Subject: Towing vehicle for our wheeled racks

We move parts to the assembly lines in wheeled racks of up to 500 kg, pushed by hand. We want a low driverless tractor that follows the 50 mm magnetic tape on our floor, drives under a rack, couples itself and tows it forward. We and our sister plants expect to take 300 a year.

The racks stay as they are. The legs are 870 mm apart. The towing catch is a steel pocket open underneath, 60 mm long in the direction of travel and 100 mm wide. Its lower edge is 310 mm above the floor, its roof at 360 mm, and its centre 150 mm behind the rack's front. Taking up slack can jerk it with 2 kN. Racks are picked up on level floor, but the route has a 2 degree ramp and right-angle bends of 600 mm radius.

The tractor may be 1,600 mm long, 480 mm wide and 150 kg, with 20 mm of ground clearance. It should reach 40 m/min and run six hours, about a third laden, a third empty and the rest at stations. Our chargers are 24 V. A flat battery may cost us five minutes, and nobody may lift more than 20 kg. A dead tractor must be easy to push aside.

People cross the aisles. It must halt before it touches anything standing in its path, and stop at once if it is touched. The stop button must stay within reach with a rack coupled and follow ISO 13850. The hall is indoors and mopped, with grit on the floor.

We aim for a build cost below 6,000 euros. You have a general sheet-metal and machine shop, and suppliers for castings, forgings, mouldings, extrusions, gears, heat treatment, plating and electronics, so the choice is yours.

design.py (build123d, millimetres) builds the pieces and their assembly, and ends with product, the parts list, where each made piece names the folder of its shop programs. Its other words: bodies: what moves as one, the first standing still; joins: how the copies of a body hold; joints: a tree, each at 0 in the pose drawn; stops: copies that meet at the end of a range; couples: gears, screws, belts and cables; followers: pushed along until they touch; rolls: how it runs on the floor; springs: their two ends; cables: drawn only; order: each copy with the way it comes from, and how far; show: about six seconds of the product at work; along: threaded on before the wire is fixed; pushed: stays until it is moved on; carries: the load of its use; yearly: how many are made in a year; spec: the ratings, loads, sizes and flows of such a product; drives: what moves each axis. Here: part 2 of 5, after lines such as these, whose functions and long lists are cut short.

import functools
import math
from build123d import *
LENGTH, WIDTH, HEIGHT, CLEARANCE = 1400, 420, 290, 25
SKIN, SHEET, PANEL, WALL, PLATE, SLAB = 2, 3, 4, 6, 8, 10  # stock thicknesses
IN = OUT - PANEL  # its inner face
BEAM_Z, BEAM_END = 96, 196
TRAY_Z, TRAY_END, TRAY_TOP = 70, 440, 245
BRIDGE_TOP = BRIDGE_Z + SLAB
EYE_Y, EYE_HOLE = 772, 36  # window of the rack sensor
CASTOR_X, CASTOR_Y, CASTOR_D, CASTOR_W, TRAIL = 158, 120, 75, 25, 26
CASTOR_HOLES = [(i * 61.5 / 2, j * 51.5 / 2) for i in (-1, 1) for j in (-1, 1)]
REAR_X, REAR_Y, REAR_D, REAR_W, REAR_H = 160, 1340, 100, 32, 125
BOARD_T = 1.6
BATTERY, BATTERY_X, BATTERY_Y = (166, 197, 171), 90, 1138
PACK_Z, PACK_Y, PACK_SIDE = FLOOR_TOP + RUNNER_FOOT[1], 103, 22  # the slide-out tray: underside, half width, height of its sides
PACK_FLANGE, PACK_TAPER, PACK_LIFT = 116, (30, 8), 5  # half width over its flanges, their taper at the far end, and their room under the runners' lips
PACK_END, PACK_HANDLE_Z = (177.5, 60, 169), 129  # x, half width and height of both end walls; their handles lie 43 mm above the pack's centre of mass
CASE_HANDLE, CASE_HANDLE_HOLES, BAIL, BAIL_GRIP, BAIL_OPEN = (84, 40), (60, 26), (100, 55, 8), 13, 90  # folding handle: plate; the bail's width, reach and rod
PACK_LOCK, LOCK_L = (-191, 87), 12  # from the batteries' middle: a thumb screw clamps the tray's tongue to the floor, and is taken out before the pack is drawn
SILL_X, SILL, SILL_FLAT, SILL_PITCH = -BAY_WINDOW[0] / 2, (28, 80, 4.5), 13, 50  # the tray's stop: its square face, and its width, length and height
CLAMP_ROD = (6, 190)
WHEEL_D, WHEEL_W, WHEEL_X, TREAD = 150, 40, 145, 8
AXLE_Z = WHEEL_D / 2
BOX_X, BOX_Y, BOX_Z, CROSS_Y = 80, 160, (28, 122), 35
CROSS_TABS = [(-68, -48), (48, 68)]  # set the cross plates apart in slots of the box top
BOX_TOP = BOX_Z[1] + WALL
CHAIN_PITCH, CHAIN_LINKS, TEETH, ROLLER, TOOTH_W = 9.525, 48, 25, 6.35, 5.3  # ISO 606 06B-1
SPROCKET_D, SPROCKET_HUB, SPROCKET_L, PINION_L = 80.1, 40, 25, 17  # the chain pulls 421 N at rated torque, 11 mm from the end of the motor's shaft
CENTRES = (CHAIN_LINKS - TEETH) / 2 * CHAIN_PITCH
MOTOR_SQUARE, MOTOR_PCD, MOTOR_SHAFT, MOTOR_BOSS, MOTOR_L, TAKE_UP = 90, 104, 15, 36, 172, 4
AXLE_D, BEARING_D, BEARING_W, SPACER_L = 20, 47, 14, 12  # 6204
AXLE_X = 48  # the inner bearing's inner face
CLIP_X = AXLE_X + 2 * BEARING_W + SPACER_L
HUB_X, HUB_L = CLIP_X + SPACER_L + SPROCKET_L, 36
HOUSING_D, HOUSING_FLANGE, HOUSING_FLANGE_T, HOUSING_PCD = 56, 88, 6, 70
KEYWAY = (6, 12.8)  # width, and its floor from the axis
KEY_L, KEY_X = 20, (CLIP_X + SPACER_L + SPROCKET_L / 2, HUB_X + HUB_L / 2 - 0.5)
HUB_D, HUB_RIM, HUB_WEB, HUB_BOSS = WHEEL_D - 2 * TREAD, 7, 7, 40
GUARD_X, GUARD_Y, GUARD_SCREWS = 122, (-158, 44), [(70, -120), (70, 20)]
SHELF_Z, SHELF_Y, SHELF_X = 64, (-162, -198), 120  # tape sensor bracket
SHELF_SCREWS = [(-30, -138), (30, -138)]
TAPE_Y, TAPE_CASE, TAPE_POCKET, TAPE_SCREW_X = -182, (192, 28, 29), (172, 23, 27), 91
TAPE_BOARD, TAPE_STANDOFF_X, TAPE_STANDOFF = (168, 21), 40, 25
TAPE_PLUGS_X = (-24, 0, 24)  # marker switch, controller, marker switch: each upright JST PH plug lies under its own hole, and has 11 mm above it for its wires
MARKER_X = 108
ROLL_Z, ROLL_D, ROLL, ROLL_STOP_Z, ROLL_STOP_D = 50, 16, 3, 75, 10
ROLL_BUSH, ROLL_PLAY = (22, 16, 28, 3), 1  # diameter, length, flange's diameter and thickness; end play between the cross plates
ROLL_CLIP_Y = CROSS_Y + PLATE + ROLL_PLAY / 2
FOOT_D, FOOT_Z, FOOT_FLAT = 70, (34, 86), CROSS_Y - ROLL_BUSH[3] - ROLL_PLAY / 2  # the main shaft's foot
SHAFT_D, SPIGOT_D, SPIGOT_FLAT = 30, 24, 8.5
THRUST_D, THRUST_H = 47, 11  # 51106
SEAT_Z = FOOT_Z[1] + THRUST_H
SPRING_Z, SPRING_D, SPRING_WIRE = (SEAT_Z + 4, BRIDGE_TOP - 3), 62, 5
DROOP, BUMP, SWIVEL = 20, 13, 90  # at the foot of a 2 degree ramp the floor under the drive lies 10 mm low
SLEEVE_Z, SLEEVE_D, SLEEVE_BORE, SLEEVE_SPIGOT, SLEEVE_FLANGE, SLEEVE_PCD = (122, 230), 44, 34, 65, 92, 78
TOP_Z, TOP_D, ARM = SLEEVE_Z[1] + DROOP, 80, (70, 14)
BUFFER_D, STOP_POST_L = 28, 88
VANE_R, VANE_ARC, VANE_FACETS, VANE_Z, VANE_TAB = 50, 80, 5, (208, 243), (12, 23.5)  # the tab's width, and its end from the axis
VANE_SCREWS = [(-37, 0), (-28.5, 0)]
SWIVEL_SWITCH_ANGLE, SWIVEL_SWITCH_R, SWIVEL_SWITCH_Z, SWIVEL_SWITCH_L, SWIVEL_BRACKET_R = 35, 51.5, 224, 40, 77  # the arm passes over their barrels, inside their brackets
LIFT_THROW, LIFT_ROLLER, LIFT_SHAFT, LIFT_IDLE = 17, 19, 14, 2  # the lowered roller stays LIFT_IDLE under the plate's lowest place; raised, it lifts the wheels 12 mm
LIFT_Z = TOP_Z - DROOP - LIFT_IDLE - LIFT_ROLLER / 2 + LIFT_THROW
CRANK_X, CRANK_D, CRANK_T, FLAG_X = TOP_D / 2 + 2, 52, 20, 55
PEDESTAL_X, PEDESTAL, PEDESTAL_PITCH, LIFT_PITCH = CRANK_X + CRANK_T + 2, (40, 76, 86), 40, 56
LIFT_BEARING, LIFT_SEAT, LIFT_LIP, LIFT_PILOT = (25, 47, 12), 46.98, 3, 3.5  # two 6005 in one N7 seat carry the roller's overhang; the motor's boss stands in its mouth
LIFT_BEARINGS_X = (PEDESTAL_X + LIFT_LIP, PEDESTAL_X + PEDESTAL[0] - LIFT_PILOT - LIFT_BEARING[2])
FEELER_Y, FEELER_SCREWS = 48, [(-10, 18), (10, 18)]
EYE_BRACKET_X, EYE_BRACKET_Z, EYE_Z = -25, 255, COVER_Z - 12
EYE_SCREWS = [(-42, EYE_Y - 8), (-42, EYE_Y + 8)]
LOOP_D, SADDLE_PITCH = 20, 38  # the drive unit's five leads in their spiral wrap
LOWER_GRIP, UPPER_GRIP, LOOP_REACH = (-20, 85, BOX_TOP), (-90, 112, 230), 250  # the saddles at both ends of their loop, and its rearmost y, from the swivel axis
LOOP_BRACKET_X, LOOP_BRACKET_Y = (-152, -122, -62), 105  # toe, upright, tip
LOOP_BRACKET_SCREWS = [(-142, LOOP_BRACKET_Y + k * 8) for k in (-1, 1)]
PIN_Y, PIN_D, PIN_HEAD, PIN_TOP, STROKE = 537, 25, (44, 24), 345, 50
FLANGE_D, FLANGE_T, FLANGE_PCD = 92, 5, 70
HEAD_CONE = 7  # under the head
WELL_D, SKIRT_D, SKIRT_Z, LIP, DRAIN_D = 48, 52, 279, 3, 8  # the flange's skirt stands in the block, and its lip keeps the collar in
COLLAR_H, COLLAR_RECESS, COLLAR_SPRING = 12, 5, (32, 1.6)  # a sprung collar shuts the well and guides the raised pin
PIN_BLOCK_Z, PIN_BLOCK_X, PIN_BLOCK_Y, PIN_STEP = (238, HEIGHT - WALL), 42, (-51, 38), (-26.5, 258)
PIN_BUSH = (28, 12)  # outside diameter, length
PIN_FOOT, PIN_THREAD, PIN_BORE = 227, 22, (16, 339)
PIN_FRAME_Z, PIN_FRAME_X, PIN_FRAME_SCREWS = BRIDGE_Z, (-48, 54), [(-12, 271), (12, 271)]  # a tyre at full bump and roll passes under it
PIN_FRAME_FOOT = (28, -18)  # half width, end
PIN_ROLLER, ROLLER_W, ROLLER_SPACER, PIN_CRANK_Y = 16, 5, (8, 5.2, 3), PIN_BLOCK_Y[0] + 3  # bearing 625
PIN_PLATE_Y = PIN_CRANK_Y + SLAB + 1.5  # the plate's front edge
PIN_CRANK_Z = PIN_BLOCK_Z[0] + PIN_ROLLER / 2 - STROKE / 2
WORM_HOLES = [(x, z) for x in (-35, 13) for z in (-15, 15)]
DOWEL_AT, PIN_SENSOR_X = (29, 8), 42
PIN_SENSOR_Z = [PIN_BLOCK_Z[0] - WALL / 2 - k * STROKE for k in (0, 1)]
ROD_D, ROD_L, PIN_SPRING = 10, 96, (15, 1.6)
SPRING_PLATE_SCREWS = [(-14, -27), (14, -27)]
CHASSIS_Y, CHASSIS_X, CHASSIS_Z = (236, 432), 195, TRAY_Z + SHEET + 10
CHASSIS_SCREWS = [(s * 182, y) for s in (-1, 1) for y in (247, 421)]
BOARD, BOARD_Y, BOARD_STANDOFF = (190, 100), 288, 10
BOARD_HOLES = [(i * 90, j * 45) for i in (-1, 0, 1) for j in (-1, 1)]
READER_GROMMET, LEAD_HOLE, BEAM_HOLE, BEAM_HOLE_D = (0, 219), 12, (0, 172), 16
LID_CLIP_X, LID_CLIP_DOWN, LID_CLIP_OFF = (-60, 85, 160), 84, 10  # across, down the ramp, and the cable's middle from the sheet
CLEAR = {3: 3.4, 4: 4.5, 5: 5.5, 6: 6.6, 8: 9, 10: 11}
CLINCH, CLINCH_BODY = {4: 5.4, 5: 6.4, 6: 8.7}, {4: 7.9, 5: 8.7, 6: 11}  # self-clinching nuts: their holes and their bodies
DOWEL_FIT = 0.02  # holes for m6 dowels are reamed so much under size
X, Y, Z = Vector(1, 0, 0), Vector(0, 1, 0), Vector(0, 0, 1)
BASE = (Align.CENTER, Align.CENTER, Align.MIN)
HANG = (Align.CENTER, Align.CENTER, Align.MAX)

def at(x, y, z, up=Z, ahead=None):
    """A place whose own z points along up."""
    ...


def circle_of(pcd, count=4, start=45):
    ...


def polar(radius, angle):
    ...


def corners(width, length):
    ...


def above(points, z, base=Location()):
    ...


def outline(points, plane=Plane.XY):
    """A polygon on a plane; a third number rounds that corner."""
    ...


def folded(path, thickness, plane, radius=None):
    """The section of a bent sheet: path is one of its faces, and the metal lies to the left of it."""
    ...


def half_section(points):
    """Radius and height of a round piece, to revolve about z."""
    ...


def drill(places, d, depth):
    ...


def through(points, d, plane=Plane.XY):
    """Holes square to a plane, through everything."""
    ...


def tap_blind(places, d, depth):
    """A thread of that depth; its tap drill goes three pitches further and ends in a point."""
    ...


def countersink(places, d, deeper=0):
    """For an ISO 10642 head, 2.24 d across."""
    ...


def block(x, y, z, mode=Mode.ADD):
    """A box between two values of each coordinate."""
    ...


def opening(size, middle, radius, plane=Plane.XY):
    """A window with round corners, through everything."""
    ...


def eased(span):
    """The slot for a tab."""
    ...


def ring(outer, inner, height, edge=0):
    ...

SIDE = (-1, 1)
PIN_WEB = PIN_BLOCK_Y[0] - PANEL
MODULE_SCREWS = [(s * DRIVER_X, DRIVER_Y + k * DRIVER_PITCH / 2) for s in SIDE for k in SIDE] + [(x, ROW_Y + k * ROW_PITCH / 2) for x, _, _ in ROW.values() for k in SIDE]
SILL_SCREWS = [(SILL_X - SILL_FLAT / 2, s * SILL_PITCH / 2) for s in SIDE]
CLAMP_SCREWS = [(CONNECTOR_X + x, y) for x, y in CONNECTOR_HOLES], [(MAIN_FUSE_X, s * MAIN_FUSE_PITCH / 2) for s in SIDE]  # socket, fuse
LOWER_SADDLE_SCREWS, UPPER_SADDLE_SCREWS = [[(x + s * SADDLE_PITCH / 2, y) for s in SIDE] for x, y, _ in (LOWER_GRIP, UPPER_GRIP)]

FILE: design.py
SILL_SECTION = [(SILL_X, 0), (SILL_X, SILL[2]), (SILL_X - SILL_FLAT, SILL[2]), (SILL_X - SILL[0], 0.8), (SILL_X - SILL[0], 0)]
PACK_TRAVEL = -SILL_X - CLINCH_BODY[CLAMP_ROD[0]] / 2


def make_tray_stop():
    """Catches the nut under the tray's middle while the pack's centre of mass still lies on the runners.

    Lifted 7 mm by its handle, the pack passes over it and comes right out; going in, the nut rides up its slope."""
    with BuildPart() as stop:
        extrude(outline(SILL_SECTION, Plane.XZ), SILL[1] / 2, both=True)
        through(SILL_SCREWS, CLEAR[4])
        countersink(above(SILL_SCREWS, SILL[2]), 4)
    return stop.part


def make_battery_tray():  # two horns at its far end stop on the left side plate, and rest on the runners until the far handle is out of the bay
    (face, half, high), (length, depth), under = PACK_END, PACK_TAPER, PACK_SIDE - SKIN
    root = face - 9
    with BuildPart() as tray:
        hat = [(-PACK_FLANGE, under), (-PACK_Y, under), (-PACK_Y, 0), (PACK_Y, 0), (PACK_Y, under), (PACK_FLANGE, under)]
        extrude(folded(hat, SKIN, Plane.YZ.offset(-root)), IN + root, dir=X)
        for s in SIDE:
            extrude(outline([(IN - length, s * PACK_FLANGE), (IN, s * PACK_FLANGE), (IN, s * (PACK_FLANGE - depth))]), PACK_SIDE, dir=Z, mode=Mode.SUBTRACT)
        block((root, IN), (-half - SHEET, half + SHEET), (0, SKIN), Mode.SUBTRACT)  # between the horns
        extrude(folded([(-face, high), (-face, 0), (face, 0), (face, high)], SKIN, Plane.XZ), half, both=True)
        fillet(tray.edges().filter_by(Axis.X).group_by(Axis.Z)[-1], 10)
        block((PACK_LOCK[0] - 11, -root), (half + SHEET, PACK_Y - 3 * SKIN), (0, SKIN))  # the tongue for the thumb screw
        through([PACK_LOCK], CLEAR[6])
        through([(y, PACK_HANDLE_Z + z) for y, z in corners(*CASE_HANDLE_HOLES)], CLINCH[5], Plane.YZ)
        through([(0, 0)], CLINCH[CLAMP_ROD[0]])
        for s in SIDE:
            opening((110, 130), (s * BATTERY_X, 0), 20)  # air and drain under the batteries
    return tray.part


def make_battery_clamp():  # its hooks hold the tray's end walls in
    reach = PACK_END[0] + 0.5 + PANEL
    with BuildPart() as clamp:
        extrude(folded([(reach, -20), (reach, PANEL), (-reach, PANEL), (-reach, -20)], PANEL, Plane.XZ), 25, both=True)
        through([(0, 0)], CLEAR[CLAMP_ROD[0]])
        through(sum(CLAMP_SCREWS, []), 3)
    return clamp.part


# ================================================================ drive box
def make_box_side():
    with BuildPart() as side:
        block((0, PLATE), (-BOX_Y, CROSS_Y + PLATE), BOX_Z)
        through([(0, AXLE_Z)], HOUSING_D + 0.3, Plane.YZ)
        through([(y, AXLE_Z + z) for y, z in circle_of(HOUSING_PCD)], 6, Plane.YZ)
        with BuildSketch(Plane.YZ):  # slots, to tension the chain
            with Locations((-CENTRES - 1, AXLE_Z)):
                SlotCenterToCenter(TAKE_UP, MOTOR_BOSS + 0.5)
                with Locations(*circle_of(MOTOR_PCD)):
                    SlotCenterToCenter(TAKE_UP, CLEAR[6])
        extrude(amount=PLATE, mode=Mode.SUBTRACT)
    return side.part


ROLL_STOP_HOLE = round(ROLL_STOP_D + 2 * (ROLL_STOP_Z - ROLL_Z) * math.sin(math.radians(ROLL)) + 0.05, 1)


def make_box_cross_plate():
    with BuildPart() as cross:
        block((-BOX_X, BOX_X), (0, PLATE), BOX_Z)
        for tab in CROSS_TABS:
            block(tab, (0, PLATE), (BOX_Z[1], BOX_TOP))
        through([(0, ROLL_Z)], ROLL_D, Plane.XZ)  # H7, for the roll pin
        through([(0, ROLL_STOP_Z)], ROLL_STOP_HOLE, Plane.XZ)
    return cross.part


def make_box_top():
    with BuildPart() as top:
        with BuildSketch():
            RectangleRounded(2 * (BOX_X + PLATE), 2 * BOX_Y, 4)
        extrude(amount=WALL)
        with BuildSketch():  # the spring has room to roll
            SlotCenterToCenter(10, 2 * CROSS_Y - 2)
        extrude(amount=WALL, mode=Mode.SUBTRACT)
        for s in SIDE:
            for tab in CROSS_TABS:
                block(eased(tab), [s * y for y in eased((CROSS_Y, CROSS_Y + PLATE))], (0, WALL), Mode.SUBTRACT)
        through([(s * x, s * y) for s in SIDE for x, y in GUARD_SCREWS] + SHELF_SCREWS, 5)
        through(LOWER_SADDLE_SCREWS, 4)
    return top.part


FLANGE_X0 = BOX_X + PLATE
FLANGE_X1 = FLANGE_X0 + HOUSING_FLANGE_T
HOUSING_OUTSIDE = [(HOUSING_D / 2 - 1, AXLE_X - 3), (HOUSING_D / 2, AXLE_X - 2), (HOUSING_D / 2, FLANGE_X0), (HOUSING_FLANGE / 2, FLANGE_X0), (HOUSING_FLANGE / 2, FLANGE_X1 - 0.5), (HOUSING_FLANGE / 2 - 0.5, FLANGE_X1)]
HOUSING_INSIDE = [(BEARING_D / 2 + 0.6, FLANGE_X1), (BEARING_D / 2, FLANGE_X1 - 1), (BEARING_D / 2, AXLE_X), (20, AXLE_X), (20, AXLE_X - 3)]
HOUSING_GROOVE = (49.5, CLIP_X, 1.85)  # DIN 472, 47 x 1.75


def make_bearing_housing():
    with BuildPart() as housing:
        revolve(half_section(HOUSING_OUTSIDE + HOUSING_INSIDE), Axis.Z)
        with Locations((0, 0, HOUSING_GROOVE[1])):
            Cylinder(HOUSING_GROOVE[0] / 2, HOUSING_GROOVE[2], align=BASE, mode=Mode.SUBTRACT)
        through(circle_of(HOUSING_PCD), CLEAR[6])
        countersink(above(circle_of(HOUSING_PCD), FLANGE_X1), 6)  # the chain runs close over them
    return housing.part


AXLE_END, AXLE_THREAD, KEYSEAT = HUB_X + HUB_L - 1, 18, 3.5
AXLE = [(0, AXLE_X - 4), (13, AXLE_X - 4), (13, AXLE_X), (AXLE_D / 2, AXLE_X), (AXLE_D / 2, AXLE_END - 1), (AXLE_D / 2 - 0.6, AXLE_END), (0, AXLE_END)]


def make_wheel_shaft():
    with BuildPart() as shaft:
        revolve(half_section(AXLE), Axis.Z)
        with BuildSketch(Plane.YZ.offset(AXLE_D / 2 - KEYSEAT)):  # DIN 6885 keyseats
            with Locations(*[(0, x) for x in KEY_X]):
                SlotOverall(KEY_L, 6, rotation=90)
        extrude(amount=KEYSEAT, mode=Mode.SUBTRACT)
        tap_blind([Pos(0, 0, AXLE_END)], 8, AXLE_THREAD)
    return shaft.part


SPACER = (26, AXLE_D + 0.2, SPACER_L)


def make_axle_spacer():
    return ring(*SPACER, 0.3)


END_WASHER = (34, CLEAR[8], 4)


def make_end_washer():
    return ring(*END_WASHER)


def make_chain_guard():
    top = BOX_TOP + SKIN
    with BuildPart() as guard:
        extrude(folded([(100, CLEARANCE), (GUARD_X, CLEARANCE), (GUARD_X, top), (60, top)], SKIN, Plane.XZ.offset(-GUARD_Y[0])), GUARD_Y[1] - GUARD_Y[0], dir=Y)
        through([(0, AXLE_Z)], SPROCKET_HUB + 4, Plane.YZ)
        through(GUARD_SCREWS, CLEAR[5])
        with BuildSketch(Plane.XY.offset(top)):  # to tension the chain, a spanner reaches one motor screw through here, and the others from the open end and from below
            with Locations((FLANGE_X0 + 4.5, circle_of(MOTOR_PCD)[0][0] - CENTRES - 1)):
                SlotOverall(48, 9, rotation=90)
        extrude(amount=-SKIN, mode=Mode.SUBTRACT)
    return guard.part


def make_sensor_bracket():
    web, neck, shoulder = SHELF_Y[0], 45, SHELF_Z + 17
    with BuildPart() as bracket:
        extrude(folded([(SHELF_Y[1], SHELF_Z), (web, SHELF_Z), (web, BOX_TOP), (SHELF_SCREWS[0][1] + 12, BOX_TOP)], SHEET, Plane.YZ), SHELF_X, both=True)
        extrude(outline([(SHELF_X, 0), (SHELF_X, shoulder), (neck, 112), (neck, 140), (-neck, 140), (-neck, 112), (-SHELF_X, shoulder), (-SHELF_X, 0)], Plane.XZ), WIDTH, both=True, mode=Mode.INTERSECT)
        fillet(bracket.edges().filter_by(Axis.Z).group_by(Axis.Y)[0], 12)
        through(SHELF_SCREWS, CLEAR[5])
        through([(s * TAPE_SCREW_X, TAPE_Y) for s in SIDE], CLEAR[4])
        through([(s * TAPE_STANDOFF_X, TAPE_Y) for s in SIDE], 4.2)
        through([(s * MARKER_X, TAPE_Y) for s in SIDE], 12.4)
        through([(x, TAPE_Y) for x in TAPE_PLUGS_X], LEAD_HOLE)
    return bracket.part


TAPE_CORNER = 5.5


def make_sensor_case():
    with BuildPart() as case:
        Box(*TAPE_CASE, align=HANG)
        with BuildSketch():
            RectangleRounded(*TAPE_POCKET[:2], TAPE_CORNER)
        extrude(amount=-TAPE_POCKET[2], mode=Mode.SUBTRACT)
        tap_blind([Pos(s * TAPE_SCREW_X, 0, 0) for s in SIDE], 4, 10)
    return case.part


def make_tape_board():
    with BuildPart() as board:
        with BuildSketch():
            RectangleRounded(*TAPE_BOARD, 4)
        extrude(amount=BOARD_T)
        through([(s * TAPE_STANDOFF_X, 0) for s in SIDE], 3.2)
    return board.part


# ================================================================ swivel, suspension and lift
JOURNAL_D, SHAFT_END = SHAFT_D - 0.04, TOP_Z + PLATE - 0.5
MAIN_SHAFT = [(0, FOOT_Z[0]), (FOOT_D / 2 - 1, FOOT_Z[0]), (FOOT_D / 2, FOOT_Z[0] + 1), (FOOT_D / 2, FOOT_Z[1]), (JOURNAL_D / 2, FOOT_Z[1]), (JOURNAL_D / 2, TOP_Z - 1), (JOURNAL_D / 2 - 0.6, TOP_Z),
              (SPIGOT_D / 2, TOP_Z), (SPIGOT_D / 2, SHAFT_END - 0.5), (SPIGOT_D / 2 - 0.5, SHAFT_END), (0, SHAFT_END)]


def relief(d, start, width):
    """A groove down to that diameter."""
    revolve(half_section([(d / 2, start), (d / 2 + 10, start), (d / 2 + 10, start + width), (d / 2, start + width)]), Axis.Z, mode=Mode.SUBTRACT)


def make_main_shaft():
    with BuildPart() as shaft:
        revolve(half_section(MAIN_SHAFT), Axis.Z)
        for s in SIDE:
            block((s * SPIGOT_FLAT, s * SHAFT_D), (-SHAFT_D, SHAFT_D), (TOP_Z, SHAFT_END), Mode.SUBTRACT)  # two flats carry the top plate's blow on its stops
            block((-FOOT_D, FOOT_D), (s * FOOT_FLAT, s * FOOT_D), FOOT_Z, Mode.SUBTRACT)  # seats for the roll bushes' flanges
        tap_blind([Pos(0, 0, SHAFT_END)], 8, AXLE_THREAD)
        through([(0, ROLL_Z)], ROLL_BUSH[0], Plane.XZ)
        chamfer(shaft.edges().filter_by(GeomType.CIRCLE).filter_by(lambda e: abs(2 * e.radius - ROLL_BUSH[0]) < 0.01), 0.5)
        through([(0, ROLL_STOP_Z)], ROLL_STOP_D - DOWEL_FIT, Plane.XZ)
    return shaft.part


ROLL_PIN_D, ROLL_END = ROLL_D - 0.04, ROLL_CLIP_Y + 2.8
ROLL_PIN = [(0, -ROLL_END), (ROLL_PIN_D / 2 - 0.4, -ROLL_END), (ROLL_PIN_D / 2, 0.4 - ROLL_END), (ROLL_PIN_D / 2, ROLL_END - 0.4), (ROLL_PIN_D / 2 - 0.4, ROLL_END), (0, ROLL_END)]
ROLL_GROOVES = [(15.2, ROLL_CLIP_Y, 1.1), (15.2, -ROLL_CLIP_Y - 1.1, 1.1)]  # DIN 471, 16 x 1


def make_roll_pin():
    with BuildPart() as pin:
        revolve(half_section(ROLL_PIN), Axis.Z)
        for groove in ROLL_GROOVES:
            relief(*groove)
    return pin.part


SEAT_TOP, SEAT_PILOT = SLEEVE_Z[0] - BUMP - SEAT_Z, SPRING_D / 2 - SPRING_WIRE - 0.25
SEAT_OUTSIDE = [(32, -3), (32, 4), (SEAT_PILOT, 4), (SEAT_PILOT, SEAT_TOP - 2), (SEAT_PILOT - 1, SEAT_TOP)]
SEAT_INSIDE = [(SHAFT_D / 2 + 0.1, SEAT_TOP), (SHAFT_D / 2 + 0.1, 0), (THRUST_D / 2 + 0.05, 0), (THRUST_D / 2 + 0.05, -3)]


def make_spring_seat():
    with BuildPart() as seat:
        revolve(half_section(SEAT_OUTSIDE + SEAT_INSIDE), Axis.Z)
    return seat.part


def make_drive_spring():
    return ring(SPRING_D, SPRING_D - 2 * SPRING_WIRE, SPRING_Z[1] - SPRING_Z[0])


SLEEVE_FLANGE_TOP = BRIDGE_TOP + PLATE
SLEEVE_LOWER = [(SLEEVE_D / 2 - 1, SLEEVE_Z[0]), (SLEEVE_D / 2, SLEEVE_Z[0] + 1), (SLEEVE_D / 2, SPRING_Z[1]), (SLEEVE_SPIGOT / 2 - 0.5, SPRING_Z[1]), (SLEEVE_SPIGOT / 2, SPRING_Z[1] + 0.5), (SLEEVE_SPIGOT / 2, BRIDGE_TOP), (SLEEVE_FLANGE / 2, BRIDGE_TOP)]
SLEEVE_UPPER = [(SLEEVE_FLANGE / 2, SLEEVE_FLANGE_TOP), (SLEEVE_D / 2, SLEEVE_FLANGE_TOP), (SLEEVE_D / 2, SLEEVE_Z[1] - 0.5), (SLEEVE_D / 2 - 0.5, SLEEVE_Z[1])]
SLEEVE_INSIDE = [(SLEEVE_BORE / 2 + 0.5, SLEEVE_Z[1]), (SLEEVE_BORE / 2, SLEEVE_Z[1] - 1), (SLEEVE_BORE / 2, SLEEVE_Z[0] + 1), (SLEEVE_BORE / 2 + 0.5, SLEEVE_Z[0])]


def make_spring_guide():
    with BuildPart() as guide:
        revolve(half_section(SLEEVE_LOWER + SLEEVE_UPPER + SLEEVE_INSIDE), Axis.Z)
        through(circle_of(SLEEVE_PCD), CLEAR[6])
    return guide.part


def make_top_plate():
    with BuildPart() as plate:
        with BuildSketch() as flat:
            Circle(TOP_D / 2)
            RectangleRounded(ARM[0], ARM[1], 3, align=(Align.MAX, Align.CENTER))
            fillet(flat.vertices().filter_by(lambda v: abs(math.hypot(v.X, v.Y) - TOP_D / 2) < 0.01 and v.X < 0), 4)
            Circle(SPIGOT_D / 2 + 0.1, mode=Mode.SUBTRACT)
            with PolarLocations(SPIGOT_FLAT + 0.1, 2):
                Rectangle(6, SPIGOT_D, align=(Align.MIN, Align.CENTER))
        extrude(amount=PLATE)
        through(VANE_SCREWS, 4)
    return plate.part


def make_swivel_vane():
    """Folded in facets that stay 1 to 1.5 mm from the switches, and tall enough to stay before them as the drive rises and falls."""
    step, (width, end) = VANE_ARC / VANE_FACETS, VANE_TAB
    plan = [polar(VANE_R / math.cos(math.radians(step / 2)), 180 - VANE_ARC / 2 + k * step) for k in range(VANE_FACETS + 1)]
    with BuildPart() as vane:
        extrude(folded(plan, SKIN, Plane.XY.offset(VANE_Z[0])), VANE_Z[1] - VANE_Z[0], dir=Z)
        extrude(folded([(-end, TOP_Z), (-VANE_R, TOP_Z), (-VANE_R, VANE_Z[1] - 1)], SKIN, Plane.XZ), width / 2, both=True)
        through(VANE_SCREWS, CLEAR[4])
    return vane.part


STOP_POST = (22, CLEAR[10], STOP_POST_L)
BUFFER_L = 48


def make_stop_post():
    return ring(*STOP_POST)


def make_stop_buffer():
    return ring(BUFFER_D, STOP_POST[0], BUFFER_L)


CRANK_END = LIFT_BEARINGS_X[1] + LIFT_BEARING[2]
LIFT_CRANK = [(LIFT_SHAFT / 2, CRANK_X), (CRANK_D / 2 - 0.5, CRANK_X), (CRANK_D / 2, CRANK_X + 0.5), (CRANK_D / 2, CRANK_X + CRANK_T), (15, CRANK_X + CRANK_T), (15, LIFT_BEARINGS_X[0]),
              (LIFT_BEARING[0] / 2, LIFT_BEARINGS_X[0]), (LIFT_BEARING[0] / 2, CRANK_END - 0.5), (LIFT_BEARING[0] / 2 - 0.5, CRANK_END), (LIFT_SHAFT / 2, CRANK_END)]
LIFT_KEYWAY, STUD_L, STUD_THREAD = (5, 9.3), 19.8, 10  # the stud of a KR19


def make_lift_crank():
    with BuildPart() as crank:
        revolve(half_section(LIFT_CRANK), Axis.Z)
        block((0, LIFT_KEYWAY[1]), (-LIFT_KEYWAY[0] / 2, LIFT_KEYWAY[0] / 2), (CRANK_X, CRANK_END), Mode.SUBTRACT)
        through([(0, -LIFT_THROW)], 8)  # reamed for the stud's shank, threaded beyond it
        drill([at(CRANK_D / 2, 0, FLAG_X, X)], 5, CRANK_D / 2)  # a screw's head on the rim is the switches' flag
    return crank.part


PEDESTAL_BORE, PEDESTAL_THREAD = 41, 18


def make_lift_pedestal():
    foot = BRIDGE_TOP - LIFT_Z
    with BuildPart() as pedestal:
        block((-PEDESTAL[1] / 2, PEDESTAL[1] / 2), (foot, foot + PEDESTAL[2]), (0, PEDESTAL[0]))
        through([(0, 0)], PEDESTAL_BORE)
        drill([Pos(0, 0, PEDESTAL[0])], LIFT_SEAT, PEDESTAL[0] - LIFT_LIP)
        chamfer(pedestal.edges().filter_by(GeomType.CIRCLE).sort_by(Axis.Z)[-1], 0.5)
        through(corners(LIFT_PITCH, LIFT_PITCH), CLEAR[5])
        tap_blind([at(s * PEDESTAL_PITCH / 2, foot, PEDESTAL[0] / 2, -Y) for s in SIDE], 8, PEDESTAL_THREAD)
    return pedestal.part


LIFT_SPACER = (LIFT_BEARING[1] - 0.2, PEDESTAL_BORE, LIFT_BEARINGS_X[1] - LIFT_BEARINGS_X[0] - LIFT_BEARING[2])


def make_bearing_spacer():
    return ring(*LIFT_SPACER, 0.3)


def feeler_bracket(z):
    """Stands on the bridge, and holds an M8 switch at that height."""
    with BuildPart() as bracket:
        extrude(folded([(0, z - BRIDGE_TOP + 12), (0, 0), (27, 0)], SHEET, Plane.YZ), 17, both=True)
        through(FEELER_SCREWS, CLEAR[5])
        through([(0, z - BRIDGE_TOP)], 8.4, Plane.XZ)
    return bracket.part


def make_switch_bracket():
    return feeler_bracket(LIFT_Z)


def make_swivel_bracket():
    return feeler_bracket(SWIVEL_SWITCH_Z)


def make_eye_bracket():
    top = EYE_BRACKET_Z - BRIDGE_TOP
    with BuildPart() as bracket:
        extrude(folded([(-52, 0), (EYE_BRACKET_X, 0), (EYE_BRACKET_X, top), (16, top)], SHEET, Plane.XZ), 16, both=True)
        through([(x, y - EYE_Y) for x, y in EYE_SCREWS], CLEAR[5])
        through([(0, 0)], 18.4)
    return bracket.part


def make_loop_bracket():
    (toe, upright, tip), top = LOOP_BRACKET_X, UPPER_GRIP[2] - PANEL - BRIDGE_TOP
    with BuildPart() as bracket:
        extrude(folded([(toe, 0), (upright, 0), (upright, top), (tip, top)], PANEL, Plane.XZ), 16, both=True)
        through([(x, y - LOOP_BRACKET_Y) for x, y in LOOP_BRACKET_SCREWS], CLEAR[5])
        through([(x, y - LOOP_BRACKET_Y) for x, y in UPPER_SADDLE_SCREWS], 4)
    return bracket.part


# ================================================================ tow pin
HEAD_Z, SHANK_D = PIN_TOP - PIN_HEAD[1], PIN_D - 0.04
TOW_PIN = [(PIN_THREAD / 2 - 1, PIN_FOOT), (PIN_THREAD / 2, PIN_FOOT + 1), (PIN_THREAD / 2, PIN_BLOCK_Z[0]), (SHANK_D / 2, PIN_BLOCK_Z[0]), (SHANK_D / 2, HEAD_Z),
           (PIN_HEAD[0] / 2 - HEAD_CONE, HEAD_Z), (PIN_HEAD[0] / 2, HEAD_Z + HEAD_CONE), (PIN_HEAD[0] / 2, PIN_TOP - 2), (PIN_HEAD[0] / 2 - 2, PIN_TOP)]
PIN_RELIEF, NECK_R = (19.7, PIN_BLOCK_Z[0] - 3, 3), 0.8


def make_tow_pin():
    with BuildPart() as pin:
        revolve(half_section([*TOW_PIN[:4], (*TOW_PIN[4], NECK_R), *TOW_PIN[5:], (0, PIN_TOP), (0, PIN_BORE[1]), (PIN_BORE[0] / 2, PIN_BORE[1]), (PIN_BORE[0] / 2, PIN_FOOT)]), Axis.Z)
        relief(*PIN_RELIEF)
    return pin.part


MOUTH_D, SKIRT_L = PIN_HEAD[0] + 1, HEIGHT - SKIRT_Z
FLANGE_OUTSIDE = [(SKIRT_D / 2 - 0.55, -SKIRT_L), (SKIRT_D / 2 - 0.05, 0.5 - SKIRT_L), (SKIRT_D / 2 - 0.05, 0), (FLANGE_D / 2, 0), (FLANGE_D / 2, FLANGE_T - 2), (FLANGE_D / 2 - 2, FLANGE_T)]
FLANGE_INSIDE = [(MOUTH_D / 2 + 1, FLANGE_T), (MOUTH_D / 2, FLANGE_T - 1), (MOUTH_D / 2, FLANGE_T - LIP), (WELL_D / 2, FLANGE_T - LIP), (WELL_D / 2, 0.5 - SKIRT_L), (WELL_D / 2 + 0.5, -SKIRT_L)]


def make_deck_flange():
    with BuildPart() as flange:
        revolve(half_section(FLANGE_OUTSIDE + FLANGE_INSIDE), Axis.Z)
        through(circle_of(FLANGE_PCD), CLEAR[6])
    return flange.part


WELL_Z, BLOCK_THREAD, DOWEL_DEPTH, DOWEL_L = PIN_BLOCK_Z[0] + PIN_BUSH[1], 15, 22, 80
DRAIN_Z, DRAIN_L = WELL_Z + 2, 19


def make_pin_block():
    with BuildPart() as housing:
        block((-PIN_BLOCK_X, PIN_BLOCK_X), PIN_BLOCK_Y, PIN_BLOCK_Z)
        block((-PIN_BLOCK_X, PIN_BLOCK_X), (PIN_BLOCK_Y[0], PIN_STEP[0]), (PIN_BLOCK_Z[0], PIN_STEP[1]), Mode.SUBTRACT)  # room for the crank
        through([(0, 0)], PIN_BUSH[0])
        drill([Pos(0, 0, PIN_BLOCK_Z[1])], WELL_D, PIN_BLOCK_Z[1] - WELL_Z)  # head and collar sink in here
        drill([Pos(0, 0, PIN_BLOCK_Z[1])], SKIRT_D, PIN_BLOCK_Z[1] - SKIRT_Z + 0.5)
        chamfer(housing.edges().filter_by(GeomType.CIRCLE).filter_by(lambda e: abs(e.center().Z - WELL_Z) < 0.01).sort_by(SortBy.RADIUS)[0], 0.5)
        tap_blind([Pos(x, y, PIN_BLOCK_Z[1]) for x, y in circle_of(FLANGE_PCD)], 6, BLOCK_THREAD)
        tap_blind([at(x, PIN_BLOCK_Y[0], z, -Y) for x, z in PIN_FRAME_SCREWS], 6, BLOCK_THREAD - 1)
        drill([at(*DOWEL_AT, PIN_BLOCK_Z[0], -Z)], 8 - DOWEL_FIT, DOWEL_DEPTH)
        drill([at(0, PIN_BLOCK_Y[1], DRAIN_Z, Y)], DRAIN_D, DRAIN_L)  # grit and water leave the well's floor
    return housing.part


COLLAR_Z, COLLAR_BORE = HEIGHT + FLANGE_T - COLLAR_H, PIN_D + 0.1
COLLAR_OUTSIDE = [(WELL_D / 2 - 0.6, 0), (WELL_D / 2 - 0.1, 0.5), (WELL_D / 2 - 0.1, COLLAR_H - LIP), (MOUTH_D / 2 - 0.2, COLLAR_H - LIP), (MOUTH_D / 2 - 0.2, COLLAR_H)]
COLLAR_INSIDE = [(COLLAR_BORE / 2 + NECK_R, COLLAR_H), (COLLAR_BORE / 2, COLLAR_H - NECK_R), (COLLAR_BORE / 2, COLLAR_RECESS), (COLLAR_SPRING[0] / 2 + 0.5, COLLAR_RECESS), (COLLAR_SPRING[0] / 2 + 0.5, 0)]
COLLAR_SPRING_L, COLLAR_TRAVEL = COLLAR_Z + COLLAR_RECESS - WELL_Z, HEIGHT + FLANGE_T + STROKE - HEAD_Z


def make_pin_collar():
    with BuildPart() as collar:
        revolve(half_section(COLLAR_OUTSIDE + COLLAR_INSIDE), Axis.Z)
    return collar.part


def make_collar_spring():
    return ring(COLLAR_SPRING[0], COLLAR_SPRING[0] - 2 * COLLAR_SPRING[1], COLLAR_SPRING_L)


def make_pin_plate():
    with BuildPart() as plate:
        extrude(outline([(-36, PIN_PLATE_Y, 3), (49, PIN_PLATE_Y, 3), (49, -16, 5), (38, 20, 8), (-14, 20, 12), (-36, -16, 5)]), WALL, dir=Z)
        through([(0, 0)], PIN_THREAD + 0.2)
        through([DOWEL_AT], 8.4)
    return plate.part


def make_pin_frame():
    (left, right), (half, end), web, knee = PIN_FRAME_X, PIN_FRAME_FOOT, (PIN_WEB, PIN_BLOCK_Y[0]), PIN_FRAME_Z + 16
    with BuildPart() as frame:
        extrude(folded([(PIN_WEB, knee), (PIN_WEB, PIN_FRAME_Z), (end, PIN_FRAME_Z)], PANEL, Plane.YZ), half, both=True)
        block((left, right), web, (knee, PIN_BLOCK_Z[1] - 2))
        block((half + PANEL, right), web, (PIN_FRAME_Z, knee))  # for the lower switch, beside the bend's relief
        through(PIN_FRAME_SCREWS, CLEAR[6], Plane.XZ)
        through([(0, PIN_CRANK_Z)], 14, Plane.XZ)
        through([(x, PIN_CRANK_Z + z) for x, z in WORM_HOLES], CLEAR[4], Plane.XZ)
        through([(PIN_SENSOR_X, z) for z in PIN_SENSOR_Z], 8, Plane.XZ)  # M8 x 1
        through(SPRING_PLATE_SCREWS, 4)
    return frame.part

def make_spring_plate():
    holes = [(0, 0), *SPRING_PLATE_SCREWS]
    with BuildPart() as plate:
        extrude(outline([(-24, -44, 4), (24, -44, 4), (24, -18, 8), (10, 12, 8), (-10, 12, 8), (-24, -18, 8)]), SHEET, dir=Z)
        through(holes, CLEAR[4])
        countersink([at(x, y, 0, -Z) for x, y in holes], 4)
    return plate.part


CRANK_BOSS = 12


def make_pin_crank():
    with BuildPart() as crank:
        with BuildSketch():
            SlotCenterPoint((STROKE / 4 - 2, 0), (STROKE / 2 - 4, 0), 2 * CRANK_BOSS)
        extrude(amount=SLAB)
        through([(0, 0)], 8)
        through([(STROKE / 2, 0)], 5)
        drill([at(0, CRANK_BOSS, SLAB / 2, Y)], 5, CRANK_BOSS)  # set screw on the shaft's flat
    return crank.part


def make_roller_spacer():
    return ring(*ROLLER_SPACER)


SPRING_ROD, ROD_THREAD = [(0, 0), (ROD_D / 2, 0), (ROD_D / 2, ROD_L - 4), (ROD_D / 2 - 2, ROD_L), (0, ROD_L)], 10


def make_spring_rod():
    with BuildPart() as rod:
        revolve(half_section(SPRING_ROD), Axis.Z)
        tap_blind([at(0, 0, 0, -Z)], 4, ROD_THREAD)
    return rod.part


PIN_SPRING_L = PIN_BORE[1] - PIN_FRAME_Z


def make_pin_spring():
    return ring(PIN_SPRING[0], PIN_SPRING[0] - 2 * PIN_SPRING[1], PIN_SPRING_L)


# ================================================================ electrics
def make_electrical_plate():
    with BuildPart() as plate:
        block((-CHASSIS_X, CHASSIS_X), CHASSIS_Y, (0, SHEET))
        fillet(plate.edges().filter_by(Axis.Z), 4)
        through(CHASSIS_SCREWS, CLEAR[4])
        through(MODULE_SCREWS, CLINCH[4])
        through([(x, BOARD_Y + y) for x, y in BOARD_HOLES], 4.2)  # for clinch standoffs M3
    return plate.part


def make_controller_board():
    with BuildPart() as board:
        with BuildSketch():
            RectangleRounded(*BOARD, 2)
        extrude(amount=BOARD_T)
        through(BOARD_HOLES, 3.2)
    return board.part


# ================================================================ bought fasteners
KEY_AF = {3: 2.5, 4: 3, 5: 4, 6: 5, 8: 6, 10: 8}


def hexagon(across, low, high, mode=Mode.ADD):
    with BuildSketch(Plane.XY.offset(low)) as flats:
        RegularPolygon(across / 2, 6, major_radius=False)
    extrude(flats.sketch, high - low, dir=Z, mode=mode)


def shank(d, length):
    return [(0, -length), (0.4 * d, -length), (d / 2, 0.1 * d - length)]


@functools.cache
def make_cap_screw(d, length):  # ISO 4762
    head = {3: 5.5, 4: 7, 5: 8.5, 6: 10, 8: 13, 10: 16}[d] / 2
    with BuildPart() as screw:
        revolve(half_section([*shank(d, length), (d / 2, 0), (head, 0), (head, 0.9 * d), (head - 0.1 * d, d), (0, d)]), Axis.Z)
        hexagon(KEY_AF[d], 0.45 * d, d, Mode.SUBTRACT)
    return screw.part


@functools.cache
def make_button_screw(d, length):  # ISO 7380
    head, high, key = {3: (2.85, 1.65, 2), 4: (3.8, 2.2, 2.5), 5: (4.75, 2.75, 3), 6: (5.25, 3.3, 4)}[d]
    with BuildPart() as screw:
        with BuildSketch(Plane.XZ):
            with BuildLine():
                Polyline((0.6 * key, high), (0, high), *shank(d, length), (d / 2, 0), (head, 0), (head, 0.15 * high))
                RadiusArc((head, 0.15 * high), (0.6 * key, high), -head)
            make_face()
        revolve(axis=Axis.Z)
        hexagon(key, 0.3 * high, high, Mode.SUBTRACT)
    return screw.part


@functools.cache
def make_sunk_screw(d, length):  # ISO 10642
    with BuildPart() as screw:
        revolve(half_section([*shank(d, length), (d / 2, -0.62 * d), (1.12 * d, 0), (0, 0)]), Axis.Z)
        hexagon(0.6 * d, -0.44 * d, 0, Mode.SUBTRACT)
    return screw.part


def make_hexagon_bolt(d, length, across, head):  # ISO 4017
    with BuildPart() as bolt:
        revolve(half_section([*shank(d, length), (d / 2, 0), (0, 0)]), Axis.Z)
        hexagon(across, 0, head)
    return bolt.part


@functools.cache
def make_set_screw(d, length):  # ISO 4026
    with BuildPart() as screw:
        revolve(half_section([*shank(d, length), (d / 2, 0), (0, 0)]), Axis.Z)
        hexagon(d / 2, -0.55 * d, 0, Mode.SUBTRACT)
    return screw.part


@functools.cache
def make_nut(d, across, height):
    with BuildPart() as nut:
        hexagon(across, 0, height)
        Hole(d / 2)
    return nut.part


def make_lock_nut():  # ISO 7040, M6
    with BuildPart() as nut:
        hexagon(10, 0, 5.2)
        revolve(half_section([(0, 5.2), (4.7, 5.2), (4, 7), (0, 7)]), Axis.Z)
        Hole(3)
    return nut.part


def make_thumb_screw():  # DIN 464, M6
    with BuildPart() as screw:
        revolve(half_section([*shank(6, LOCK_L), (3, 0), (6, 0), (6, 10, 2), (12, 10, 0.5), (12, 15, 0.5), (0, 15)]), Axis.Z)
    return screw.part


def make_rod(d, length):
    with BuildPart() as rod:
        Cylinder(d / 2, length, align=HANG)
        chamfer(rod.edges().filter_by(GeomType.CIRCLE), 0.6)
    return rod.part


def make_dowel(d, length):  # ISO 2338
    with BuildPart() as dowel:
        Cylinder(d / 2, length, align=BASE)
        chamfer(dowel.edges().filter_by(GeomType.CIRCLE), 0.1 * d)
    return dowel.part


@functools.cache
def make_clinch_nut(d):
    neck, body = CLINCH[d] / 2, CLINCH_BODY[d] / 2
    high = 4 if d == 6 else 2
    with BuildPart() as nut:
        revolve(half_section([(d / 2, -0.9), (neck, -0.9), (neck, 0), (body, 0), (body, high), (d / 2, high)]), Axis.Z)
    return nut.part


def make_hexagon_standoff():  # M4 x 10, male and female
    with BuildPart() as standoff:
        hexagon(7, 0, CHASSIS_Z - TRAY_Z - SHEET)
        Cylinder(2, 6, align=HANG)
        drill([Pos(0, 0, CHASSIS_Z - TRAY_Z - SHEET)], 4, 7)
    return standoff.part


def make_key(width, length):  # DIN 6885 A
    with BuildPart() as key:
        with BuildSketch():
            SlotOverall(length, width)
        extrude(amount=width)
        chamfer(key.edges().group_by(Axis.Z)[0] + key.edges().group_by(Axis.Z)[-1], 0.25)
    return key.part


def make_circlip(groove, back, lug, gap, thickness):
    """DIN 471 and 472: back and lug are measured outward from the groove's floor, negative in a bore."""
    floor = groove / 2
    with BuildPart() as clip:
        with BuildSketch():
            Circle(max(floor, floor + lug))
            Circle(min(floor, floor + lug), mode=Mode.SUBTRACT)
            with Locations((0, -floor)):
                Rectangle(gap + 1.7 * abs(lug), floor, mode=Mode.INTERSECT)
        extrude(amount=thickness)
        add(ring(2 * max(floor, floor + back), 2 * min(floor, floor + back), thickness))
        block((-gap / 2, gap / 2), (-groove, 0), (0, thickness), Mode.SUBTRACT)
        across = gap / 2 + 0.42 * abs(lug)
        through([(s * across, -math.sqrt((floor + 0.55 * lug) ** 2 - across**2)) for s in SIDE], 0.4 * abs(lug))
    return clip.part


def make_grommet(hole, bore, flange, sheet=SHEET):
    """The sheet lies from z = 0 down."""
    upper = [(bore / 2, 2, 0.4), (flange / 2, 2, 0.8), (flange / 2, 0, 0.8), (hole / 2, 0)]
    with BuildPart() as grommet:
        revolve(half_section(upper + [(r, -sheet - z, *edge) for r, z, *edge in upper[::-1]]), Axis.Z)
    return grommet.part


def make_adhesive_clip():
    """Holds a cable of up to 8 mm that lies along x."""
    with BuildPart() as clip:
        Box(16, 18, 1.5, align=BASE)
        Box(6, 4, LID_CLIP_OFF, align=BASE)
        with Locations(at(0, 0, LID_CLIP_OFF, X)):
            Cylinder(5.5, 6)
            Cylinder(4.2, 6, mode=Mode.SUBTRACT)
    return clip.part


def make_p_clip():
    """Holds a loom of 26 mm that lies along y, 20 mm from its screw."""
    with BuildPart() as clip:
        with BuildSketch(Plane.XZ):
            with Locations((-20, 14.2)):
                Circle(14.2)
            with Locations((-7, 1.2)):
                Rectangle(26, 2.4)
            with Locations((-20, 14.2)):
                Circle(13, mode=Mode.SUBTRACT)
        extrude(amount=6, both=True)
        through([(0, 0)], 5.3)
    return clip.part


SADDLE_T = 1.5


def make_saddle():
    """Clamps the wrapped leads, which lie along y, down on its seat."""
    r, toe = LOOP_D / 2, SADDLE_PITCH / 2 + 6
    with BuildPart() as saddle:
        with BuildSketch(Plane.XZ):
            Rectangle(2 * toe, SADDLE_T, align=BASE[1:])
            for radius, mode in ((r + SADDLE_T, Mode.ADD), (r, Mode.SUBTRACT)):
                Rectangle(2 * radius, r, align=BASE[1:], mode=mode)
                with Locations((0, r)):
                    Circle(radius, mode=mode)
            Rectangle(2 * toe, r, align=HANG[1:], mode=Mode.SUBTRACT)
        extrude(amount=6, both=True)
        through([(s * SADDLE_PITCH / 2, 0) for s in SIDE], CLEAR[4])
    return saddle.part


# ================================================================ bought bearings and drive parts
def make_flanged_bush():
    d, length, flange, lip = ROLL_BUSH
    with BuildPart() as bush:
        revolve(half_section([(ROLL_D / 2, lip), (flange / 2, lip), (flange / 2, 0), (d / 2, 0), (d / 2, lip + 0.4 - length), (d / 2 - 0.4, lip - length), (ROLL_D / 2, lip - length)]), Axis.Z)
    return bush.part


HUB_FACES = (WHEEL_X - WHEEL_W / 2, WHEEL_X + WHEEL_W / 2)


def make_wheel_hub():
    """The drive wheel's cast centre: boss, web and rim."""
    (inner, outer), bore, boss, rim = HUB_FACES, AXLE_D / 2 + 0.01, HUB_BOSS / 2, HUB_D / 2 - HUB_RIM
    near, far = WHEEL_X - HUB_WEB / 2, WHEEL_X + HUB_WEB / 2
    with BuildPart() as hub:
        revolve(half_section([(bore, HUB_X + 0.5), (bore + 0.5, HUB_X), (boss, HUB_X), (boss, near, 3), (rim, near, 3), (rim, inner), (HUB_D / 2, inner),
                              (HUB_D / 2, outer), (rim, outer), (rim, far, 3), (boss, far, 3), (boss, HUB_X + HUB_L), (bore, HUB_X + HUB_L)]), Axis.Z)
        block((0, KEYWAY[1]), (-KEYWAY[0] / 2, KEYWAY[0] / 2), HUB_FACES, Mode.SUBTRACT)
    return hub.part


def make_tyre():
    """Polyurethane, cast and bonded on that centre by the wheel's maker."""
    with BuildPart() as tyre:
        revolve(half_section([(HUB_D / 2, HUB_FACES[0]), (WHEEL_D / 2, HUB_FACES[0], 4), (WHEEL_D / 2, HUB_FACES[1], 4), (HUB_D / 2, HUB_FACES[1])]), Axis.Z)
    return tyre.part


THRUST_WASHER = 3.75


def make_thrust_shaft_washer():
    with BuildPart() as washer:
        add(ring(THRUST_D - 0.2, SHAFT_D, THRUST_WASHER))
        with Locations((0, 0, THRUST_WASHER)):
            add(ring(THRUST_D - 2, SHAFT_D + 2, THRUST_H - 2 * THRUST_WASHER))  # balls in their cage
    return washer.part


def make_roller_stud(d, thread, length):
    """Cam follower KR19: the stud seats on z = 0."""
    with BuildPart() as stud:
        revolve(half_section([*shank(thread, length), (thread / 2, 0), (0.38 * d, 0), (0.38 * d, 1.2), (0.3 * d, 1.2), (0.3 * d, 10.8), (0.38 * d, 10.8), (0.38 * d, 12.2), (0, 12.2)]), Axis.Z)
        hexagon(4, 8, 12.2, Mode.SUBTRACT)
    return stud.part


def make_roller_ring(d):
    outer, bore, recess = d / 2, 0.3 * d + 0.02, 0.38 * d + 0.1
    with BuildPart() as roller:
        revolve(half_section([(recess, 0.6), (outer, 0.6), (outer, 11.6), (recess, 11.6), (recess, 10.75), (bore, 10.75), (bore, 1.25), (recess, 1.25)]), Axis.Z)
    return roller.part


PITCH_R = CHAIN_PITCH / 2 / math.sin(math.pi / TEETH)
SET_SCREW_Z = PINION_L / 2  # the middle of its hub, from the middle of its teeth


def make_sprocket(length, bore, key, key_top, set_screw=0):
    tip, seat, half = SPROCKET_D / 2, 0.505 * ROLLER, TOOTH_W / 2
    root = tip - CHAIN_PITCH / 2
    with BuildPart() as sprocket:
        revolve(half_section([(bore / 2, -half), (root, -half), (tip, 1.2 - half), (tip, half - 1.2), (root, half), (SPROCKET_HUB / 2, half), (SPROCKET_HUB / 2, length - half), (bore / 2, length - half)]), Axis.Z)
        with BuildSketch():
            with PolarLocations(PITCH_R, TEETH):
                Circle(seat)
                Polygon((-1.2, -2.97), (3, -4.7), (3, 4.7), (-1.2, 2.97), align=None)
        extrude(amount=half, both=True, mode=Mode.SUBTRACT)
        block((0, key_top), (-key / 2, key / 2), (-half, length), Mode.SUBTRACT)
        if set_screw:
            drill([at(SPROCKET_HUB / 2 + 1, 0, SET_SCREW_Z, X)], set_screw, SPROCKET_HUB / 2)
    return sprocket.part


def make_chain():
    """A closed loop from the wheel's sprocket at the origin to the motor's at x = CENTRES."""
    run, pins = CENTRES / CHAIN_PITCH, []
    for s in range(CHAIN_LINKS // 2):
        pins.append(Vector(s * CHAIN_PITCH, PITCH_R) if s < run else Vector(CENTRES, 0) + Vector(0, PITCH_R).rotate(Axis.Z, (run - s) * 360 / TEETH))
    pins += [Vector(CENTRES, 0) - p for p in pins]
    links = [Location((p + q) / 2, (0, 0, math.degrees(math.atan2(q.Y - p.Y, q.X - p.X)))) for p, q in zip(pins, pins[1:] + pins[:1])]
    with BuildPart() as chain:
        for places, inner, outer, high in ((links[::2], 2.86, 4.3, 8.26), (links[1::2], 4.3, 5.4, 7.2)):
            with BuildSketch(Plane.XY.offset(inner), Plane.XY.offset(-outer)):
                with Locations(*places):
                    SlotCenterToCenter(CHAIN_PITCH, high)
            extrude(amount=outer - inner)
        with Locations(*pins):
            Cylinder(ROLLER / 2, 2 * 2.86)
    return chain.part


def make_motor_case(square, gearbox, pitch, tap, boss, shaft):
    """A square gearbox behind z = 0 with four tapped holes and a centring boss."""
    with BuildPart() as case:
        with BuildSketch():
            RectangleRounded(square, square, 6)
        extrude(amount=-gearbox)
        Cylinder(boss / 2, 3, align=BASE)
        drill([Pos(0, 0, 3)], shaft + 0.1, 23)
        drill([Pos(0, 0, -15.9)], shaft + 4.2, 4.1)  # for the shaft's collar
        drill([Pos(x, y, 0) for x, y in corners(pitch, pitch)], tap, 14)
    return case.part


MOTOR_PITCH = MOTOR_PCD / math.sqrt(2)
BRAKE_LEVER, BRAKE_RELEASE, LEVER_LUG = (44, 10, 4), 60, (24, 5)  # length, width, thickness; its turn; circle's radius and diameter of its two stops
LEVER_HUB, LEVER_CAM = 14, 16  # radii: the cam opens the switch in the lever's first 20 degrees, long before the brake is free
BRAKE_SWITCH, BRAKE_SWITCH_R, BRAKE_PLUNGER_D, BRAKE_PLUNGER_TRAVEL = (10, 20, 6.5), 18.5, 3, 2.5  # sealed, on the brake's end; it opens at 1 mm
BRAKE_SWITCH_Z = -MOTOR_L - BRAKE_SWITCH[2] / 2
LUG_ANGLE = math.degrees(math.asin((BRAKE_LEVER[1] + LEVER_LUG[1]) / 2 / LEVER_LUG[0]))


def make_drive_motor():
    with BuildPart() as motor:
        add(make_motor_case(MOTOR_SQUARE, 70, MOTOR_PITCH, 6, MOTOR_BOSS, MOTOR_SHAFT))
        revolve(half_section([(0, -70), (43, -70), (43, -132, 3), (36, -132), (36, -MOTOR_L, 4), (0, -MOTOR_L)]), Axis.Z)  # motor and brake
        with Locations((0, 0, -MOTOR_L)):
            Cylinder(8, 12, align=HANG)  # plug for power, Hall sensors and brake
        with Locations((0, 0, -MOTOR_L - BRAKE_LEVER[2] - 0.2)):
            Cylinder(10, 2, align=HANG)
        with Locations(*[Rot(0, 0, angle) * Pos(-LEVER_LUG[0], 0, -MOTOR_L) for angle in (LUG_ANGLE, -BRAKE_RELEASE - LUG_ANGLE)]):
            Cylinder(LEVER_LUG[1] / 2, BRAKE_LEVER[2], align=HANG)
    return motor.part


def make_brake_lever():
    """Turned up, its cam draws the brake's armature off and rests past centre. A hand reaches it through the arch."""
    length, width, thickness = BRAKE_LEVER
    with BuildPart() as lever:
        with BuildSketch(Plane.XY.offset(-MOTOR_L - 0.1)):
            Circle(LEVER_CAM)
            Polygon((0, 0), polar(LEVER_HUB, 8), polar(LEVER_CAM + 2, 32), polar(2 * LEVER_CAM, 55), polar(LEVER_CAM + 2, BRAKE_RELEASE + 20), align=None, mode=Mode.INTERSECT)
            Circle(LEVER_HUB)
            SlotCenterPoint(((width / 2 - length) / 2, 0), (0, 0), width)
            Circle(8.05, mode=Mode.SUBTRACT)
        extrude(amount=-thickness)
        with Locations((width / 2 - length, 0, -MOTOR_L - thickness)):
            Cylinder(width / 2 - 1, 14, align=HANG)
    return lever.part


def make_brake_switch():
    depth, length, thickness = BRAKE_SWITCH
    with BuildPart() as switch:
        block((BRAKE_SWITCH_R, BRAKE_SWITCH_R + depth), (-length / 2, length / 2), (-MOTOR_L - thickness, -MOTOR_L))
        fillet(switch.edges().filter_by(Axis.Z), 1)
        with Locations(*[(BRAKE_SWITCH_R + depth - 2.5, s * 4.75, -MOTOR_L - thickness) for s in SIDE]):
            Cylinder(1.9, 1.3, align=HANG)  # the heads of its two M2 screws
        drill([at(BRAKE_SWITCH_R, 0, BRAKE_SWITCH_Z, -X)], BRAKE_PLUNGER_D + 0.1, 3)
        drill([at(BRAKE_SWITCH_R + 2.5, 0, BRAKE_SWITCH_Z, -X)], BRAKE_PLUNGER_D + 1.6, BRAKE_PLUNGER_TRAVEL + 1)
    return switch.part


def make_brake_plunger():
    """Its z is the distance from the motor's axis."""
    r, nose, collar = BRAKE_PLUNGER_D / 2, LEVER_HUB + 0.2, BRAKE_SWITCH_R + 2.5
    return make_turned([(0, nose), (r, nose, r - 0.1), (r, collar), (r + 0.7, collar), (r + 0.7, collar + 1), (0, collar + 1)])


def make_keyed_shaft(d, out, key, key_length, key_at, depth):
    with BuildPart() as shaft:
        revolve(half_section([(0, -20), (d / 2 + 2, -20), (d / 2 + 2, -16), (d / 2, -16), (d / 2, out - 0.6), (d / 2 - 0.6, out), (0, out)]), Axis.Z)
        with BuildSketch(Plane.YZ.offset(d / 2 - depth)):
            with Locations((0, key_at)):
                SlotOverall(key_length, key, rotation=90)
        extrude(amount=depth, mode=Mode.SUBTRACT)
    return shaft.part


MOTOR_KEY, LIFT_KEY = (5, 25, 18.5, 3), (5, 20, 21, 3)  # width, length, middle, keyseat depth
LIFT_MOTOR_X, LIFT_MOTOR_L = PEDESTAL_X + PEDESTAL[0], 138


def make_lift_motor():
    with BuildPart() as motor:
        add(make_motor_case(PEDESTAL[1], 54, LIFT_PITCH, 5, LIFT_BEARING[1] - 0.1, LIFT_SHAFT))
        with Locations(at(-PEDESTAL[1] / 2, 10, -28, -X)):
            Cylinder(26, LIFT_MOTOR_L - PEDESTAL[1] / 2 - 6, align=BASE)
            Cylinder(7, LIFT_MOTOR_L - PEDESTAL[1] / 2, align=BASE)  # plug
    return motor.part


def make_pin_motor():  # worm gear motor 58 x 40
    with BuildPart() as motor:
        block((-40, 18), (-20, 20), (-33, 0))
        fillet(motor.edges().filter_by(Axis.Z), 3)
        Cylinder(6.5, 1, align=BASE)
        with Locations(at(-40, 0, -16.5, -X)):
            Cylinder(15.75, 52, align=BASE)
            Box(20, 6, 60, align=BASE)  # terminals
        through([(0, 0)], 8.1)
        drill([Pos(x, y, 0) for x, y in WORM_HOLES], 4, 6)
    return motor.part


def make_pin_motor_shaft():
    with BuildPart() as shaft:
        revolve(half_section([(0, -33), (4, -33), (4, 14.6), (3.6, 15), (0, 15)]), Axis.Z)
        block((3, 5), (-4, 4), (3, 15), Mode.SUBTRACT)
    return shaft.part


CASTOR_AXLE = CASTOR_D / 2 - BEAM_Z  # under the plate's top
REAR_AXLE = REAR_D / 2 - REAR_H


def make_castor_plate():
    with BuildPart() as plate:
        with BuildSketch():
            RectangleRounded(77, 67, 6)
        extrude(amount=-2.5)
        revolve(half_section([(0, -2.5), (18, -2.5), (23, -6.5), (5, -6.5), (5, -14.2), (7.5, -14.2), (5, -16.5), (0, -16.5)]), Axis.Z)  # race and king pin
        through(CASTOR_HOLES, 8.2)
    return plate.part


def fork(hub, top, crown, trail, axle_z, axle):
    """Two pressed legs under a crown, with the axle bolt along x."""
    with BuildPart() as legs:
        extrude(folded([(hub / 2 + 2.5, axle_z - 15), (hub / 2 + 2.5, top), (-hub / 2 - 2.5, top), (-hub / 2 - 2.5, axle_z - 15)], 2.5, Plane.XZ), 60, both=True)
        extrude(outline([(-crown, top), (-crown, top - 9), (trail - 9, axle_z - 11, 8), (trail + 12, axle_z - 11, 8), (crown, top - 9), (crown, top)], Plane.YZ), hub, both=True, mode=Mode.INTERSECT)
        with Locations(at(0, trail, axle_z, X)):
            Cylinder(axle / 2, hub + 5)
        with BuildSketch(*[Plane(at(s * (hub / 2 + 2.5), trail, axle_z, s * X)) for s in SIDE]):
            RegularPolygon(0.8 * axle, 6, major_radius=False)
        extrude(amount=0.65 * axle)
    return legs.part
